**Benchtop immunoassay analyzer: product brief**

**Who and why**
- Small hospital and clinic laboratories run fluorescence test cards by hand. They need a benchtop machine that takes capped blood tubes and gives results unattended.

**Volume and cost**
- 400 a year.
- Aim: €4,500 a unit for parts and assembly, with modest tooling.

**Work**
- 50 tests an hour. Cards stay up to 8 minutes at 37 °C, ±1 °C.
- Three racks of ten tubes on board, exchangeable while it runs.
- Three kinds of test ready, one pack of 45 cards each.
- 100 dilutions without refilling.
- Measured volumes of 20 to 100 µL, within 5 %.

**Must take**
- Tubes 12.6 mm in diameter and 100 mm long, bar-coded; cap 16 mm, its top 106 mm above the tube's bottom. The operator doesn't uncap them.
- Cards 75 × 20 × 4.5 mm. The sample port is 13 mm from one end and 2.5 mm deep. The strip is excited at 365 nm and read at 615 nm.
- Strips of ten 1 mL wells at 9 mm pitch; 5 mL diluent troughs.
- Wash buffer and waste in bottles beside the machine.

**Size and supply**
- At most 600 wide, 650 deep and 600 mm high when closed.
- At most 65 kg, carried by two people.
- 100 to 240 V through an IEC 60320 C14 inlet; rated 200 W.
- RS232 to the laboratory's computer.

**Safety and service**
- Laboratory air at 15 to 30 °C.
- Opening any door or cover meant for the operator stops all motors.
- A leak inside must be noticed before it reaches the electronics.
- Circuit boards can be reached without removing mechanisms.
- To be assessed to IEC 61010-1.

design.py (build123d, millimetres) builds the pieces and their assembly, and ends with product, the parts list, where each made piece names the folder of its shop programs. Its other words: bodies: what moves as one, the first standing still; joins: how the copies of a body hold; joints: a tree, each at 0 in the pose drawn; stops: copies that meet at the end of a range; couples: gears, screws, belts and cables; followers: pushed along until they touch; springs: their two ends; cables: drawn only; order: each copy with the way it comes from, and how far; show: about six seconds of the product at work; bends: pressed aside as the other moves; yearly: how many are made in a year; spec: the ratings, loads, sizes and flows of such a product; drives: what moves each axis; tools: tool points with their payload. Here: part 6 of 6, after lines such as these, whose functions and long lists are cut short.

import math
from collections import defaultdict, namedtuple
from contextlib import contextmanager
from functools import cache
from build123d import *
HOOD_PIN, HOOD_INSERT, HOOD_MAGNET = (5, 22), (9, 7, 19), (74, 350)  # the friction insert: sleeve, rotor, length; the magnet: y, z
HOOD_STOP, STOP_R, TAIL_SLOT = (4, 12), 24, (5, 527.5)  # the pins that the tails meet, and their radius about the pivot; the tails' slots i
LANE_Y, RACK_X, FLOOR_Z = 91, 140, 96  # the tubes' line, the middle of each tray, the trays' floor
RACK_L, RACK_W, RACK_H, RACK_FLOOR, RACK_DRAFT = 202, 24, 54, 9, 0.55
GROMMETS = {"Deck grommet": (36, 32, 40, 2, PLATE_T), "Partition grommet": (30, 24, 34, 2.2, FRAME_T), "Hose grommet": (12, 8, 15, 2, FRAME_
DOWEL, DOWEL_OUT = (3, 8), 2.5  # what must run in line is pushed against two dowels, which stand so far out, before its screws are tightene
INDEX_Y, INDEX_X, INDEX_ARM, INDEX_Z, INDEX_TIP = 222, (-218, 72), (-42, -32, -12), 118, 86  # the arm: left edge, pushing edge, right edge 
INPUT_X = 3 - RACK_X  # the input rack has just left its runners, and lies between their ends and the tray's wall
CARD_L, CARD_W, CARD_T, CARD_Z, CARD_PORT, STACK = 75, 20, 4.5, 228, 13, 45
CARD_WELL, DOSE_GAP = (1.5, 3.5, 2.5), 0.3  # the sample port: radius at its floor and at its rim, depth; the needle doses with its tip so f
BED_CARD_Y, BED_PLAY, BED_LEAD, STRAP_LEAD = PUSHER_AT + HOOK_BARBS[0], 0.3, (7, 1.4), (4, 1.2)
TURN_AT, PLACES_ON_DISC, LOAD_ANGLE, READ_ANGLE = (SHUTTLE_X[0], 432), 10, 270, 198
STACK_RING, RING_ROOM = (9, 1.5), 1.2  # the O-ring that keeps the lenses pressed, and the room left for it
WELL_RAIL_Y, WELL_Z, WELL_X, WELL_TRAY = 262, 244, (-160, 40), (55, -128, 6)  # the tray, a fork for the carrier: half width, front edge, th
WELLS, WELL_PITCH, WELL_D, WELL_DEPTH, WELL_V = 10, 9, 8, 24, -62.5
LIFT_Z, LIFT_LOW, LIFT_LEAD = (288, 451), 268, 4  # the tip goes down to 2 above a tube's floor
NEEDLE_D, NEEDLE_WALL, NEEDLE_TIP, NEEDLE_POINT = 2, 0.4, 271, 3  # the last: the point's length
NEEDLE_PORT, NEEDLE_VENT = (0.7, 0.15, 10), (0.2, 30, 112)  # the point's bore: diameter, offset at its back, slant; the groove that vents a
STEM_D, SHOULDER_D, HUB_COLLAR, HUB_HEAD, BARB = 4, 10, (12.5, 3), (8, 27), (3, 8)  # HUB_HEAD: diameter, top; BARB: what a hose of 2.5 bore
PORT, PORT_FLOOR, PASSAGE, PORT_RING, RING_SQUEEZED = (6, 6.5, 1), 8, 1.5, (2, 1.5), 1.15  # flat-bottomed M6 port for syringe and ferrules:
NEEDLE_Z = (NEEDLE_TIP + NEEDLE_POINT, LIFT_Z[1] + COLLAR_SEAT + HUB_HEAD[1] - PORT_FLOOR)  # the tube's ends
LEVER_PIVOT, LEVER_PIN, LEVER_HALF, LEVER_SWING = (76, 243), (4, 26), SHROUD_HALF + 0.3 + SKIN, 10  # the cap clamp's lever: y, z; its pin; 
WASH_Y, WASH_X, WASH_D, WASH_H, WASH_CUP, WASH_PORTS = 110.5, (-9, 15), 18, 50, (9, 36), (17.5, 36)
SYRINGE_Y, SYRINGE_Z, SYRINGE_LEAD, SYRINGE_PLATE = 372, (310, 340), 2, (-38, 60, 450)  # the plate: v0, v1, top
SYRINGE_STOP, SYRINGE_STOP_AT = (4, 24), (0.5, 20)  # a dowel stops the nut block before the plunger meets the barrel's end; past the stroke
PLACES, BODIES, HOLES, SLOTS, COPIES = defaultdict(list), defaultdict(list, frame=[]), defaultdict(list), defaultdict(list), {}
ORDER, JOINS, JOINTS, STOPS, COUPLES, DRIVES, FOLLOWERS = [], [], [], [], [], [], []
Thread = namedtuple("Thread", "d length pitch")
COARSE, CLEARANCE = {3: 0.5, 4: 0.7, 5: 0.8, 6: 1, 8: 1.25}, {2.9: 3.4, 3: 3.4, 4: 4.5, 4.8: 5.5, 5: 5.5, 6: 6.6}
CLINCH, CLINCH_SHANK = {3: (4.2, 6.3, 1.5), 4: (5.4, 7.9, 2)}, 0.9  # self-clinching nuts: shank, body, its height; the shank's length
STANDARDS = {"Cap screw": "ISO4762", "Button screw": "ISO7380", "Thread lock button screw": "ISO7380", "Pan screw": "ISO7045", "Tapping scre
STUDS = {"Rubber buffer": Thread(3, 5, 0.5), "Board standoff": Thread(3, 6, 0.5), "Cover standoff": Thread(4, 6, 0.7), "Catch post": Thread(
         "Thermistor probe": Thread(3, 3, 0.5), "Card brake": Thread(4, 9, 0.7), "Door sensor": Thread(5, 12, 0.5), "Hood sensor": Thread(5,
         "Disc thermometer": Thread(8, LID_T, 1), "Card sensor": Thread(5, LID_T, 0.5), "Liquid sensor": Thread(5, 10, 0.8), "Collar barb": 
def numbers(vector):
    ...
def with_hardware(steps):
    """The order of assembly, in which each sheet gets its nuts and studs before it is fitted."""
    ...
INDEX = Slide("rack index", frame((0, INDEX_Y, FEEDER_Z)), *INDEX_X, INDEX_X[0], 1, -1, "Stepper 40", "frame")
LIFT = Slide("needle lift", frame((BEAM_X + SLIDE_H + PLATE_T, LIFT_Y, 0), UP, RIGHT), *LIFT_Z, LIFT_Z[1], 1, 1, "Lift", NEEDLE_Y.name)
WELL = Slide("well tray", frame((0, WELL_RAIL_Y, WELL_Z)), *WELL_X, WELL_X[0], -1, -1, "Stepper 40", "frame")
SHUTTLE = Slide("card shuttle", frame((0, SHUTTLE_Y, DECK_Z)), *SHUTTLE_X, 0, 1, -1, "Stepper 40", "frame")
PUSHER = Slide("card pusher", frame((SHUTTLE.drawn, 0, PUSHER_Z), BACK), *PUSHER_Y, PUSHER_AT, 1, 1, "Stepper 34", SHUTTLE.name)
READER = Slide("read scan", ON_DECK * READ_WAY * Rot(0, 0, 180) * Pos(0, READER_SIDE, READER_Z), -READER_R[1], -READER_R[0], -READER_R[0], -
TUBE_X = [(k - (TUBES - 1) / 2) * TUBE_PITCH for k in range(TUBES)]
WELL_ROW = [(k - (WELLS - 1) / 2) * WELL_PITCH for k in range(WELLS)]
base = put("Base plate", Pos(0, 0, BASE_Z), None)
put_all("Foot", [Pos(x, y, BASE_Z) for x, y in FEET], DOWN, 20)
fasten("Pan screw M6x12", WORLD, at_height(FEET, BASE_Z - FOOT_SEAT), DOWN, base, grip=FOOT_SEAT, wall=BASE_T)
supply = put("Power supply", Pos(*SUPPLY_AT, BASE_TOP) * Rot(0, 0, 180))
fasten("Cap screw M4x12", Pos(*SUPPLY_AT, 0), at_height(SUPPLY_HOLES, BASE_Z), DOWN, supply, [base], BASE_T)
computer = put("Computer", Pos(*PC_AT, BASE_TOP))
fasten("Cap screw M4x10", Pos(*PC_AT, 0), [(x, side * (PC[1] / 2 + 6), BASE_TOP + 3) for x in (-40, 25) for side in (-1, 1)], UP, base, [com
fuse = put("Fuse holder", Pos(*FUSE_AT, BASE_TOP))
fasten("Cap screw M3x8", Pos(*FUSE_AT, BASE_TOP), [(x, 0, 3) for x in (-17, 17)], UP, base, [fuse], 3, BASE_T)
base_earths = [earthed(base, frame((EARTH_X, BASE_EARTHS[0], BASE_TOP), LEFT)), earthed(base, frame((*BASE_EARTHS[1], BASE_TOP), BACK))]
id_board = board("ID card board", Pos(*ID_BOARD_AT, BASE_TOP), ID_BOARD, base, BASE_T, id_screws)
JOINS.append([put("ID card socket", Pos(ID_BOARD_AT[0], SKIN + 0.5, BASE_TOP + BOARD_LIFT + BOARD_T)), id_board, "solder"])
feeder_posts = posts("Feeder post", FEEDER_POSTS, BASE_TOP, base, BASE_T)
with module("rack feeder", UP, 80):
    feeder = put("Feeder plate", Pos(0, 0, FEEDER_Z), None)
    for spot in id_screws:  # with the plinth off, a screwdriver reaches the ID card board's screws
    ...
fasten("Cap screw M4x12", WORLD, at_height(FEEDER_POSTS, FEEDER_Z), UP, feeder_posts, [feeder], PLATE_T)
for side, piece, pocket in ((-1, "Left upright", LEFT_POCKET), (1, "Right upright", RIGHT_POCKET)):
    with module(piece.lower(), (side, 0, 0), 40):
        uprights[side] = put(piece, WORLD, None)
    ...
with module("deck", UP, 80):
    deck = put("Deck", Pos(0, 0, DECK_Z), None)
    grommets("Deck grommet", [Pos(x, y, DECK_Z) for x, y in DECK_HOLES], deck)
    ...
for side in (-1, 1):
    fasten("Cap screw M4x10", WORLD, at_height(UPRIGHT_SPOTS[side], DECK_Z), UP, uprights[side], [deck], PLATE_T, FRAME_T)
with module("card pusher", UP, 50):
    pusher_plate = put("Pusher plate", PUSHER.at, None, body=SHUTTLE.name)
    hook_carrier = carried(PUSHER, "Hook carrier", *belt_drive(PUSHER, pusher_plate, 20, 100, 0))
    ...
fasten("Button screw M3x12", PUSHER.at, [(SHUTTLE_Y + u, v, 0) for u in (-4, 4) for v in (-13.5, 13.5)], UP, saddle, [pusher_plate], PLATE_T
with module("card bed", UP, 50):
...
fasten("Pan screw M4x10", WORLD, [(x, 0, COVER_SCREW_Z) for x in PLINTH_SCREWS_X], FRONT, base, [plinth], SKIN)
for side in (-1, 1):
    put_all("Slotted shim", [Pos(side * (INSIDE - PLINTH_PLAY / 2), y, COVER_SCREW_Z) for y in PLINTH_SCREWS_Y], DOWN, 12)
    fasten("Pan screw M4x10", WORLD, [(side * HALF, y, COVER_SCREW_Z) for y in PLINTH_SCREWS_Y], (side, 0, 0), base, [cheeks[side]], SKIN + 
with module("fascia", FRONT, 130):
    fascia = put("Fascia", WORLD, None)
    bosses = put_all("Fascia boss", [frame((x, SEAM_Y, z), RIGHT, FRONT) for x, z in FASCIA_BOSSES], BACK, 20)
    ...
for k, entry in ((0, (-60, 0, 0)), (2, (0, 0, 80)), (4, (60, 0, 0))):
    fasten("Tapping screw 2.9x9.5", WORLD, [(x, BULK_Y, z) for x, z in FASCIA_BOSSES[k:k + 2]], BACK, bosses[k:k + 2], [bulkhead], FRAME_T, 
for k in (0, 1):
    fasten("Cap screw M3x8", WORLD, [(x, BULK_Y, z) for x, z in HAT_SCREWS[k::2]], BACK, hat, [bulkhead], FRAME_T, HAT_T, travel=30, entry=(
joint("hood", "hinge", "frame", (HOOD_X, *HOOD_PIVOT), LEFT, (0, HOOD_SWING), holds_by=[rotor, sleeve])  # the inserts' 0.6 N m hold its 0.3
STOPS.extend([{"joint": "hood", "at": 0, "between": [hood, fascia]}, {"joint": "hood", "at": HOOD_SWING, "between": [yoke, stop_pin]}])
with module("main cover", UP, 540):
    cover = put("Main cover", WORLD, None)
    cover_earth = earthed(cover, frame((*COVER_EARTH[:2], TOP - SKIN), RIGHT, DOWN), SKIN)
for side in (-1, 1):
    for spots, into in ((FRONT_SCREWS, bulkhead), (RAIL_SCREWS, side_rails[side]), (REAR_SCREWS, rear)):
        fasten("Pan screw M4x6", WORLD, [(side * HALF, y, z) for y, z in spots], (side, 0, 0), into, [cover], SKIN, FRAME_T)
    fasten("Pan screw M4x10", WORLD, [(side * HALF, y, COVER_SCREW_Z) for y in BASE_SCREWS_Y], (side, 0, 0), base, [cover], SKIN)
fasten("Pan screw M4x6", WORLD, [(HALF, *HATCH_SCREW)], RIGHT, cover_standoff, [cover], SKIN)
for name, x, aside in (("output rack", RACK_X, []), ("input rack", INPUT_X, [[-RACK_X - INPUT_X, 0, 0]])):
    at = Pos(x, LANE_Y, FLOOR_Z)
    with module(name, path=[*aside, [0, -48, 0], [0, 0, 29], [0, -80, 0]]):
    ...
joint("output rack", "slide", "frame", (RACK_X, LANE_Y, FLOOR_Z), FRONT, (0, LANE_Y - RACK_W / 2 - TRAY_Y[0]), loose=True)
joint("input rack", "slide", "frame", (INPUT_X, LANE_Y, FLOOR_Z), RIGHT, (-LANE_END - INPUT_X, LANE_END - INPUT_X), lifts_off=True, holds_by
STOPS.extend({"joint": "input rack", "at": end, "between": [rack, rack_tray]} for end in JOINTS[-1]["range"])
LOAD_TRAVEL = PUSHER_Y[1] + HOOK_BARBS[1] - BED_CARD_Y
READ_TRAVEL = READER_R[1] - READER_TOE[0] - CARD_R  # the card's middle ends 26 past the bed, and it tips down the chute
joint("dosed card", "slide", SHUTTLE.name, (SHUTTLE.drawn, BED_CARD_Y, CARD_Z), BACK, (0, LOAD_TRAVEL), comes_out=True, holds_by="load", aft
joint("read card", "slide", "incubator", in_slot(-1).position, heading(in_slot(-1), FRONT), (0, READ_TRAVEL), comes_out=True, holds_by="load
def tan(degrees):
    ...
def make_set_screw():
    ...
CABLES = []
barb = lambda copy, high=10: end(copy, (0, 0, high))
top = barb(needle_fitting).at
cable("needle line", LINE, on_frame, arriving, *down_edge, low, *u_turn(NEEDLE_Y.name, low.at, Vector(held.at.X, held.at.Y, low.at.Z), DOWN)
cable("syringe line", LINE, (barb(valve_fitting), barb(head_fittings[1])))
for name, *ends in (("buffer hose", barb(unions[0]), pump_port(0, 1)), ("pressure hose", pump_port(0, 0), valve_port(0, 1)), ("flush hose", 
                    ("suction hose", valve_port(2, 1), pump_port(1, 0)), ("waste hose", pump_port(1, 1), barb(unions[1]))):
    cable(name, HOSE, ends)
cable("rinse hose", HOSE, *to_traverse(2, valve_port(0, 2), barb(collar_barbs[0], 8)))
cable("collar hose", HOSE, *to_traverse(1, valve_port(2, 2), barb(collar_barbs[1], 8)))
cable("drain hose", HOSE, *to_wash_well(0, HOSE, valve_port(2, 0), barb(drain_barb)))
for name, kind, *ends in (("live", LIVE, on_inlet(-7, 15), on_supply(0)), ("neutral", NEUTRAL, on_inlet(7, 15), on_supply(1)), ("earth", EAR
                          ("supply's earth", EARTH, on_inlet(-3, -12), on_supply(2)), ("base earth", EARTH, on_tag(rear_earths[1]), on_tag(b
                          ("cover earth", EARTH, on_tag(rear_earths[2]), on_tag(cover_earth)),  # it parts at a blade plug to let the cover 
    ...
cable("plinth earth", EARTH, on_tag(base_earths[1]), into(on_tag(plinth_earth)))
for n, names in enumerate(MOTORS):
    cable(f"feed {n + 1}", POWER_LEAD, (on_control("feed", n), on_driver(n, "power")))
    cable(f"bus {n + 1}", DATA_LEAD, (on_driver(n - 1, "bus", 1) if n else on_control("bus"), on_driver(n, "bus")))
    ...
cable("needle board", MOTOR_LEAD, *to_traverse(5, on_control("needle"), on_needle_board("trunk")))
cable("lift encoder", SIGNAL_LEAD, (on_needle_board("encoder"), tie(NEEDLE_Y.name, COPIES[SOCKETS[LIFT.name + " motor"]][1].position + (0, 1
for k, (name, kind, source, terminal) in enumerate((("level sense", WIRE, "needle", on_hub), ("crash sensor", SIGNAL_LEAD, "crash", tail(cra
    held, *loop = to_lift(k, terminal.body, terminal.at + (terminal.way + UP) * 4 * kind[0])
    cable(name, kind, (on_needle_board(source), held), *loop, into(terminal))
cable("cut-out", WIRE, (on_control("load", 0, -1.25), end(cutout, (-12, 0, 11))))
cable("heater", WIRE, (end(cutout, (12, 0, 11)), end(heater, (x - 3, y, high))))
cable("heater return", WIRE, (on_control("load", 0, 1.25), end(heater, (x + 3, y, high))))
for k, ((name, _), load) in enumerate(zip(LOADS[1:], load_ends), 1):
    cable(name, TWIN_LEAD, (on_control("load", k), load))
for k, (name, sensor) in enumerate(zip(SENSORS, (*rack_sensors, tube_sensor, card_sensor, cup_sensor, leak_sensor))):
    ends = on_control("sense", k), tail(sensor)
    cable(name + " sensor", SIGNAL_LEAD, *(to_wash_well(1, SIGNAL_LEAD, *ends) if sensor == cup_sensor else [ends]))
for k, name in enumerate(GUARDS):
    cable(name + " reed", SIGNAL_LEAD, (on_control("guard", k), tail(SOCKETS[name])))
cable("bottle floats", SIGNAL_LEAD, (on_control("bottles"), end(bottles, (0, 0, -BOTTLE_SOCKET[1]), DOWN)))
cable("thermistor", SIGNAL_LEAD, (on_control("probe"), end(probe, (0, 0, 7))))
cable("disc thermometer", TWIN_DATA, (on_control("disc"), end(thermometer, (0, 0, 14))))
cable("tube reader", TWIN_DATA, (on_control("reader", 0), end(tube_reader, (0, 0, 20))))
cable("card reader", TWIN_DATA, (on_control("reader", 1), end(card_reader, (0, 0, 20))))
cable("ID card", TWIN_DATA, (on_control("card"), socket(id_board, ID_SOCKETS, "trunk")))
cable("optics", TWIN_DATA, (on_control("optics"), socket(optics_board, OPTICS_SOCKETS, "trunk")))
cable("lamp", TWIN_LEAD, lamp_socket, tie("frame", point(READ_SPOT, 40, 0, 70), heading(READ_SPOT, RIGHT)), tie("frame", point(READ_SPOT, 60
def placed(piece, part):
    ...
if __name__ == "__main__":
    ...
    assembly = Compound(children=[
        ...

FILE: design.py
        *placed("Thread lock set screw M3x5", make_set_screw()),  # Thread lock set screw M3x5
    ])


# ================================================================ the product
GREY, WHITE, BLACK, ANODISED = "#76777a paint", "#f2f2f2 plastic", "#1b1b1b plastic", "aluminium"
MADE = {  # material, finish: pieces
    ("steel DC01", GREY): ("Main cover", "Plinth", "Plinth cheek", "Rack wall", "Rack tray", "Rear panel"),
    ("steel DC01", "#222222 paint"): ("Bulkhead", "Hatch frame", "Door bracket", "Hood yoke", "Hinge bracket"),
    ("galvanised steel DX51D", "zinc steel"): ("Left upright", "Right upright", "Side rail", "Partition", "Magazine shelf", "Service lid"),
    ("stainless steel 304", "stainless steel"): ("Rack fork", "Index arm", "Reader finger", "Loom bracket", "Pinhole", "Card chute", "Tube stripper", "Clamp lever", "Holder cap", "Incubator flag", "Reader bracket", "Crash spring"),
    ("stainless steel 316", "stainless steel"): ("Needle", "Needle point", "Needle hub"),
    ("stainless steel 303", "stainless steel"): ("Spindle",),
    ("stainless spring steel 301", "stainless steel"): ("Card hook", "Cap spring"),
    ("aluminium 6061-T6", ANODISED): ("Base plate", "Feeder plate", "Deck", "Needle beam", "Lift plate", "Pusher plate", "Reader plate", "Syringe plate", "Well rail plate", "Motor plate", "Incubator lid", "Feeder post", "Incubator post",
                                      "Reader post", "Well post", "Shuttle saddle", "Hook carrier", "Nut block", "Well tray", "Bearing housing", "Disc hub", "Incubator disc", "Rack runner"),
    ("aluminium 6061-T6", "black anodised aluminium"): ("Optical head", "Hood hinge bar"),
    ("acetal (POM)", BLACK): ("Needle holder", "Plunger arm", "Needle guide", "Needle shroud", "Lens spacer", "Magazine guide", "Drip tray"),
    ("acetal (POM)", WHITE): ("Cap guide",),
    ("acrylic", "clear"): ("Pump head", "Wash well"),
    ("PA12", BLACK): ("Belt clamp",),
    ("ABS", WHITE): ("Fascia", "Fascia boss", "Bridge cover", "Rack"),
    ("ABS", BLACK): ("Tube sleeve", "Magazine left", "Magazine right", "Card bed", "Incubator tub", "Well carrier"),
    ("PC", "#4f4845 plastic"): ("Left door", "Right door", "Side hatch"),
    ("PC", "#4a342c plastic"): ("Hood",),
    ("foam", "#2a2a2a rubber"): ("Lid insulation", "Tub insulation"),
    ("FR4", "green plastic"): ("Driver board", "Control board", "Needle board", "Optics board", "ID card board"),
}
CATALOGUE = {"O-ring": "ORING {}x{}".format(*STACK_RING), "Syringe seal": "ORING {}x{}".format(*PORT_RING), "Thread lock set screw M3x5": "ISO4026 M3x5", "Nut M4": "ISO4032 M4", "Thread lock nut M4": "ISO4032 M4", "Nut M5": "ISO4032 M5",
             "Clinch nut M3": "CLINCH M3", "Clinch nut M4": "CLINCH M4", "Earth stud": "STUD M4x8", "Brass insert M4": "INSERT M4x4", "Washer M3": "ISO7089 M3",
             "Brass insert M3": "INSERT M3x4", "Dowel": "ISO2338 {}x{}".format(*DOWEL), "Stop pin": "ISO2338 {}x{}".format(*HOOD_STOP), "Lever pin": "ISO2338 {}x{}".format(*LEVER_PIN),
             "Syringe stop": "ISO2338 {}x{}".format(*SYRINGE_STOP),
             "Wave washer": "DIN137 M4", "Door magnet": "MAGNET 6x3", "Tray standoff": "STANDOFF M3x20", "Clinch standoff": "STANDOFF M3x10",
             "Bearing outer ring": "BEARING 6001", "Bearing inner ring": "BEARING 6001"}
GUIDE, IDLER, TUBE, SYRINGE_UNIT = "miniature profile rail size 12 with its carriage", "GT2 idler 20 teeth on a ball bearing stud", "capped blood tube 13 x 100", "glass syringe 500 uL with PTFE lip seal and tapped plunger button"
LIFT_UNIT = f"NEMA 17 lead screw stepper motor, 24 V 1.2 A, Tr8 lead {LIFT_LEAD}, with nut and encoder"
PUMP_UNIT = f"NEMA 17 lead screw stepper motor, 24 V 1.2 A, Tr8 lead {SYRINGE_LEAD}, with nut"
DETENT, FRICTION = "ball plunger M6 x 14, slot, steel, 7 to 14 N, with a nylon patch", "friction torque hinge insert 9 x 19, bore 5, 0.3 N m, knurled"
STEEL, BRASS, RUBBER, DARK = ("steel", "stainless steel"), ("brass", "nickel"), ("rubber", "black rubber"), ("ABS", BLACK)
BOUGHT = {  # what is ordered, material, finish, grams
    "Foot": ("rubber machine foot 40 x 20", *RUBBER, 24), "Rubber buffer": ("rubber buffer 8 x 12 with M3 stud", *RUBBER, 1), "Cable tie": ("cable tie 3.6 x 140, nylon, 180 N", "PA6", WHITE, 0.4),
    "Deck grommet": ("rubber grommet for a 36 mm hole, 36 x 32, 6 mm panel", *RUBBER, 3.6), "Partition grommet": ("rubber grommet for a 30 mm hole, 30 x 24, 2 mm panel", *RUBBER, 3.1),
    "Hose grommet": ("rubber grommet for a 12 mm hole, 12 x 8, 2 mm panel", *RUBBER, 0.8), "Hood pin": ("knurled pin {} x {}, hardened stainless".format(*HOOD_PIN), *STEEL, 3.3),
    "Friction sleeve": (FRICTION, *STEEL, 3.6), "Friction rotor": (FRICTION, *STEEL, 2.8), "Detent body": (DETENT, "steel", "blackened steel", 2.2), "Detent ball": (DETENT, *STEEL, 0.2),
    "Carrying pocket": ("flush pocket pull 112 x 56", *DARK, 36), "Circlip": ("retaining ring DIN 471 12 x 1", "spring steel", "blackened steel", 0.6),
    "Bore circlip": ("bore circlip DIN 472 28 x 1.2", "spring steel", "blackened steel", 1.8),
    "Slotted shim": ("slotted shim for M4, 12 x 8, stainless, 0.6 thick (0.2 to 1, picked to suit)", "stainless steel 304", "stainless steel", 0.3),
    "Hardened clinch nut M3": ("self-clinching nut M3 for stainless sheet, precipitation-hardened stainless steel, for a 4.2 hole", *STEEL, 0.3),
    "Lock washer": ("spring lock washer M4, DIN 127 B", "spring steel", "zinc steel", 0.2),
    "Board standoff": ("spacer M3 x 8, male and female", *BRASS, 1.7), "Reader standoff": ("spacer M3 x 40, male and female", *BRASS, 8.5),
    "Cover standoff": ("spacer M4 x 18, male and female", *STEEL, 5.5), "Catch post": ("steel spacer M3 x 11, male", "steel", "zinc steel", 2.5),
    "Card brake": ("stainless spring ball plunger M4, 9 long, 4 to 9 N, with thread lock patch", "stainless steel 303", "stainless steel", 0.75), "Rail carriage": (GUIDE, *STEEL, 34), "Idler": (IDLER, "aluminium", ANODISED, 3), "Idler stud": (IDLER, *STEEL, 3.5),
    "Motor pulley": ("GT2 pulley 20 teeth, bore 5", "aluminium", ANODISED, 6), "Incubator pulley": ("GT2 pulley 80 teeth, bore 12", "aluminium", ANODISED, 53),
    "Incubator belt": ("GT2 belt 6 wide, closed, 300", *RUBBER, 2.4),
    "Lift motor": (LIFT_UNIT, "steel", "blackened steel", 245), "Lift screw": (LIFT_UNIT, *STEEL, 80), "Lift nut": (LIFT_UNIT, "brass", "brass", 12),
    "Syringe motor": (PUMP_UNIT, "steel", "blackened steel", 220), "Syringe screw": (PUMP_UNIT, *STEEL, 40), "Syringe nut": (PUMP_UNIT, "brass", "brass", 12),
    "Power supply": ("enclosed power supply 100-240 V to 24 V 14.6 A 350 W", "aluminium", ANODISED, 760), "Computer": ("fanless panel computer 24 V 20 W with RS232, USB, LAN and 4G", "aluminium", "black anodised aluminium", 1300),
    "Fan": ("axial fan 80 x 80 x 25, 24 V 2 W", "PBT", BLACK, 74), "Fuse holder": ("blade fuse holder with a 2 A fuse, 32 V", "PA6", BLACK, 9),
    "Mains inlet": ("filtered IEC C14 inlet with two-pole switch and T4A fuses, 250 V", "PA6", BLACK, 60), "Earth terminal": ("crimp ring tag M4", "copper", "tin", 1.1),
    "Home switch": ("slotted optical home switch 5 V", *DARK, 2.5), "Code reader": ("bar code and QR reader module 5 V 1 W", *DARK, 12), "ID card socket": ("ID card socket, 4 contacts", *DARK, 5),
    "Rack sensor": ("diffuse optical sensor M5, 5 V", *STEEL, 4), "Tube sensor": ("diffuse optical sensor M5, 5 V", *STEEL, 3.5), "Crash sensor": ("inductive sensor M5, range 1.5 mm, 5 V", *STEEL, 2.5),
    "Card sensor": ("diffuse optical sensor M5, 5 V", *STEEL, 2), "Liquid sensor": ("optical liquid level sensor M5, 5 V, with face seal", "PPS", BLACK, 1),
    "Bottle socket": ("flange socket GX16, 4 poles, for the float switches of the buffer and the waste bottle", *BRASS, 18),
    "Door sensor": ("reed sensor M5, 24 V 0.5 A", *STEEL, 3), "Hood sensor": ("reed sensor M5, 24 V 0.5 A", *STEEL, 6), "Thermistor probe": ("thermistor probe 10k, M3", *BRASS, 1.2),
    "Disc thermometer": ("infrared thermometer M8 x 1, 3.3 V, I2C, 0.3 K from 35 to 42 C", *BRASS, 6),
    "Foil heater": ("self-adhesive foil heater 24 V 30 W", "silicone", "#b4501e rubber", 28), "Thermal cut-out": ("thermal cut-out 60 C, 250 V 10 A", *STEEL, 6),
    "Lens": ("moulded plano-convex lens 12, f 20, with rim", "glass", "clear", 0.5), "Emission filter": ("band filter 615 nm, 12 x 2", "glass", "clear", 0.55), "Excitation filter": ("band filter 365 nm, 12 x 2", "glass", "clear", 0.55),
    "UV lamp": ("LED lamp module 365 nm, 3.5 V 60 mA, barrel 12", "aluminium", "black anodised aluminium", 5),
    "Changeover valve": ("3/2 isolation solenoid valve 24 V 2.5 W", "PPS", BLACK, 38), "Shut-off valve": ("2/2 isolation solenoid valve 24 V 2.5 W, barb and M6 port", "PPS", BLACK, 36),
    "Pump": ("diaphragm liquid pump 24 V 5 W, 300 mL/min", "PP", BLACK, 85), "Wash pump": ("diaphragm liquid pump 24 V 5 W, 100 mL/min", "PP", BLACK, 85),
    "Tube fitting": ("flangeless nut M6 with ferrule, for tube of 1.6", "PPS", BLACK, 0.8), "Collar barb": ("hose barb M3 for 2.5 bore, with face seal", "stainless steel 316", "stainless steel", 0.7),
    "Hose barb": ("hose barb M5 for 2.5 bore, with face seal", "stainless steel 316", "stainless steel", 2.4), "Panel union": ("panel hose union M5 for 2.5 bore", "stainless steel 316", "stainless steel", 2.4),
    "Syringe barrel": (SYRINGE_UNIT, "glass", "clear", 6.5), "Syringe plunger": (SYRINGE_UNIT, "stainless steel 316", "stainless steel", 8),
    "Sample tube": (TUBE, "PET", "clear", 4.5), "Tube cap": (TUBE, "HDPE", "#3a9ad2 plastic", 2.2), "Test card": ("test card 75 x 20", "PS", WHITE, 4.5), "Card stack": ("pack of 45 test cards", "PS", WHITE, 200),
    "Well strip": ("strip of ten reaction wells, 1 mL", "PP", WHITE, 3), "Diluent trough": ("diluent trough 5 mL", "PP", WHITE, 1.6),
}
for length, grams, torque, amps in ((34, 220, 0.26, 1.0), (40, 280, 0.42, 1.2), (48, 350, 0.55, 1.4)):
    motor_name = f"hybrid stepper motor NEMA 17 x {length}, 24 V {amps} A, {torque} N m"
    BOUGHT |= {f"Stepper {length}": (motor_name, "steel", "blackened steel", grams - 10), f"Stepper {length} shaft": (motor_name, *STEEL, 10)}

for piece in PLACES:
    kind, _, size = piece.rpartition(" ")
    if kind in STANDARDS:
        CATALOGUE[piece] = f"{STANDARDS[kind]} {size}"
    elif kind == "Rail" and size.isdigit():
        BOUGHT[piece] = (GUIDE, *STEEL, round(0.65 * int(size)))
    elif kind == "Belt" and size.isdigit():
        BOUGHT[piece] = (f"GT2 belt 6 wide, closed, {size}", *RUBBER, round(0.008 * int(size), 1))
MALE_THREADS = STUDS | {"Idler stud": Thread(4, 9.7, 0.7), "Syringe barrel": Thread(6, -5, 1)}


def threads(piece):
    found = [{"male": False, "d": b.d, "pitch": b.pitch, "from": list(b.at), "to": numbers(Vector(b.at) + Vector(b.way) * b.depth)} for b in HOLES[piece] if b.kind in ("tap", "port")]
    if piece in MALE_THREADS:
        d, length, pitch = MALE_THREADS[piece]
        found.append({"male": True, "d": d, "pitch": pitch, "from": [0, 0, 0], "to": [0, 0, -length]})
    return {"threads": found} if found else {}


PIECES = {piece: {"folder": piece.lower().replace(" ", "_"), "material": material, "finish": finish} for (material, finish), names in MADE.items() for piece in names}
PIECES |= {piece: {"bought": name} for piece, name in CATALOGUE.items()}
PIECES |= {piece: {"bought": name, "material": material, "finish": finish, "grams": grams, **threads(piece)} for piece, (name, material, finish, grams) in BOUGHT.items()}
PIECES["Hardened clinch nut M3"]["threads"] = [{"male": False, "d": 3, "pitch": COARSE[3], "from": [0, 0, CLINCH[3][2]], "to": [0, 0, -CLINCH_SHANK]}]
PIECES["Earth stud"]["finish"] = GREY  # only its flush head is coated, with the sheet; thread and seat are masked
for piece in ("Card hook", "Cap spring", "Cable tie", *GROMMETS):
    PIECES[piece]["flexible"] = True
for piece in ("Sample tube", "Tube cap", "Test card", "Card stack", "Well strip", "Diluent trough"):
    PIECES[piece]["prop"] = True

FIRST_TUBE = -INPUT_X - TUBE_X[-1]
ARM_GAP = INPUT_X - RACK_L / 2 - INDEX.drawn - INDEX_ARM[1]
SHOW = [
    {"move": {"needle traverse": WASH_Y - LANE_Y}, "seconds": 0.3},  # the cap clamp falls open
    {"move": {"rack outfeed": -30, "output rack": 27, "rack index": FIRST_TUBE + ARM_GAP, "input rack": FIRST_TUBE}, "seconds": 1},
    {"move": {"needle traverse": 0}, "seconds": 0.3},  # it shuts on the first tube
    {"move": {"needle lift": LIFT.lo - LIFT.drawn + 1, "rack outfeed": 0}, "seconds": 1},  # pierce the cap
    {"move": {"syringe": 20, "incubator": -360 / PLACES_ON_DISC}, "seconds": 0.6},
    {"move": {"needle lift": 0, "read scan": READER.lo - READER.drawn, "read card": READ_TRAVEL}, "seconds": 1},  # the collar washes the needle as it rises; the oldest card is read and pushed out
    {"move": {"needle traverse": WELL_RAIL_Y + WELL_V + WELL_ROW[0] - LANE_Y, "read scan": 0}, "seconds": 0.5},
    {"move": {"well tray": -WELL.drawn + WELL_PITCH / 2}, "seconds": 0.5},
    {"move": {"needle lift": -28, "syringe": 6}, "seconds": 0.4},  # dilute
    {"move": {"needle lift": 0, "syringe": 12}, "seconds": 0.4},
    {"move": {"needle traverse": BED_CARD_Y + CARD_PORT - LANE_Y, "well tray": 0}, "seconds": 0.6},
    {"move": {"needle lift": CARD_Z + CARD_T - CARD_WELL[2] + DOSE_GAP - NEEDLE_TIP}, "seconds": 0.4},
    {"move": {"syringe": 0}, "seconds": 0.5},  # dose the card, with the point's opening under the rim of its port
    {"move": {"needle lift": 0}, "seconds": 0.3},
    {"move": {"needle traverse": WASH_Y - LANE_Y, "card shuttle": SHUTTLE.lo - SHUTTLE.drawn}, "seconds": 0.6},
    {"move": {"card pusher": PUSHER.lo - PUSHER.drawn, "rack infeed": 60}, "seconds": 0.6},
    {"move": {"card pusher": PUSHER.hi - PUSHER.drawn, "dosed card": LOAD_TRAVEL, "rack infeed": 0}, "seconds": 0.8},  # into the incubator
]

product = {
    "name": "Automatic fluorescence immunoassay analyzer (laboratory robot)",
    "yearly": 400,
    "pieces": PIECES,
    "bodies": dict(BODIES),
    "joins": JOINS,
    "joints": JOINTS,
    "stops": STOPS,
    "couples": COUPLES,
    "followers": FOLLOWERS,
    "drives": DRIVES,
    "tools": [{"on": needle, "at": [0, LANE_Y, NEEDLE_TIP + 1], "payload_kg": 0.001}],
    "bends": [[hook, bed_card]],
    "springs": [{"copy": spring, "from": ["needle give", [0, LANE_Y, seat_z + HUB_COLLAR[1]]], "to": [LIFT.name, [0, LANE_Y, holder_top]]}],
    # Rails: mains 100-240 V through the inlet's switch and T4A fuses to the supply, earth to its own stud on the rear panel, and on to base, plinth and cover;
    # 24 V 14.6 A from the supply to the computer (0.9 A, over a 2 A fuse) and the control board (7.4 A at most, over a 10 A fuse), which hands it on to the motors of the three
    # driver boards (a 3 A fuse each), to their logic (1 A), to its eight MOSFET outputs (3 A) and to the guard chain (0.25 A); 5 V 1 A and 3.3 V 0.25 A are made on each of these four boards.
    # Motors: a TMC2226 (2 A) and a home input for each, as MOTORS lists them; the lift's encoder and the crash sensor come in through the needle board. No axis has a brake.
    # The outputs of pumps and fans take their 24 V from behind the guard chain's MOSFET. The program turns the heater on only while the other loads draw under 140 W.
    # Heater (through its cut-out), pumps, valves and fans: the outputs in LOADS. Rack, tube, card, wash cup and leak sensors: the inputs in SENSORS. The bottles' floats, thermistor, code readers,
    # optics, the disc's thermometer (on the optics' I2C bus) and ID card: sockets of their own on the control board.
    # There is no stop button: the reed switches of hood, doors and hatch (GUARDS) lie in series with a relay's coil (17 mA). Opening any drops the relay and turns off the MOSFET behind it,
    # and all eleven motors, both pumps and both fans lose their 24 V. The MOSFET turns on slowly, so the contact closes without load; the processor reads chain, contact and output apart, and so finds either one stuck.
    "cables": CABLES,
    "order": list(with_hardware(ORDER)),
    "show": SHOW,
    "spec": {"size": [544, 583, 535], "grams": 57000, "volts": 230, "watts": 200, "hot": {heater: 45},
             "flows": [{"of": "water", "bar": 1, "in": [0, LANE_Y, top.Z - 1], "out": [NEEDLE_PORT[1] + tan(NEEDLE_PORT[2]), LANE_Y, NEEDLE_Z[0] - 1], "bore": NEEDLE_PORT[0]},
                       {"of": "water", "bar": 1, "in": numbers(barb(head_fittings[1], 9).at), "out": numbers(barb(head_fittings[0], 9).at), "bore": NEEDLE_PORT[0]}]},
}
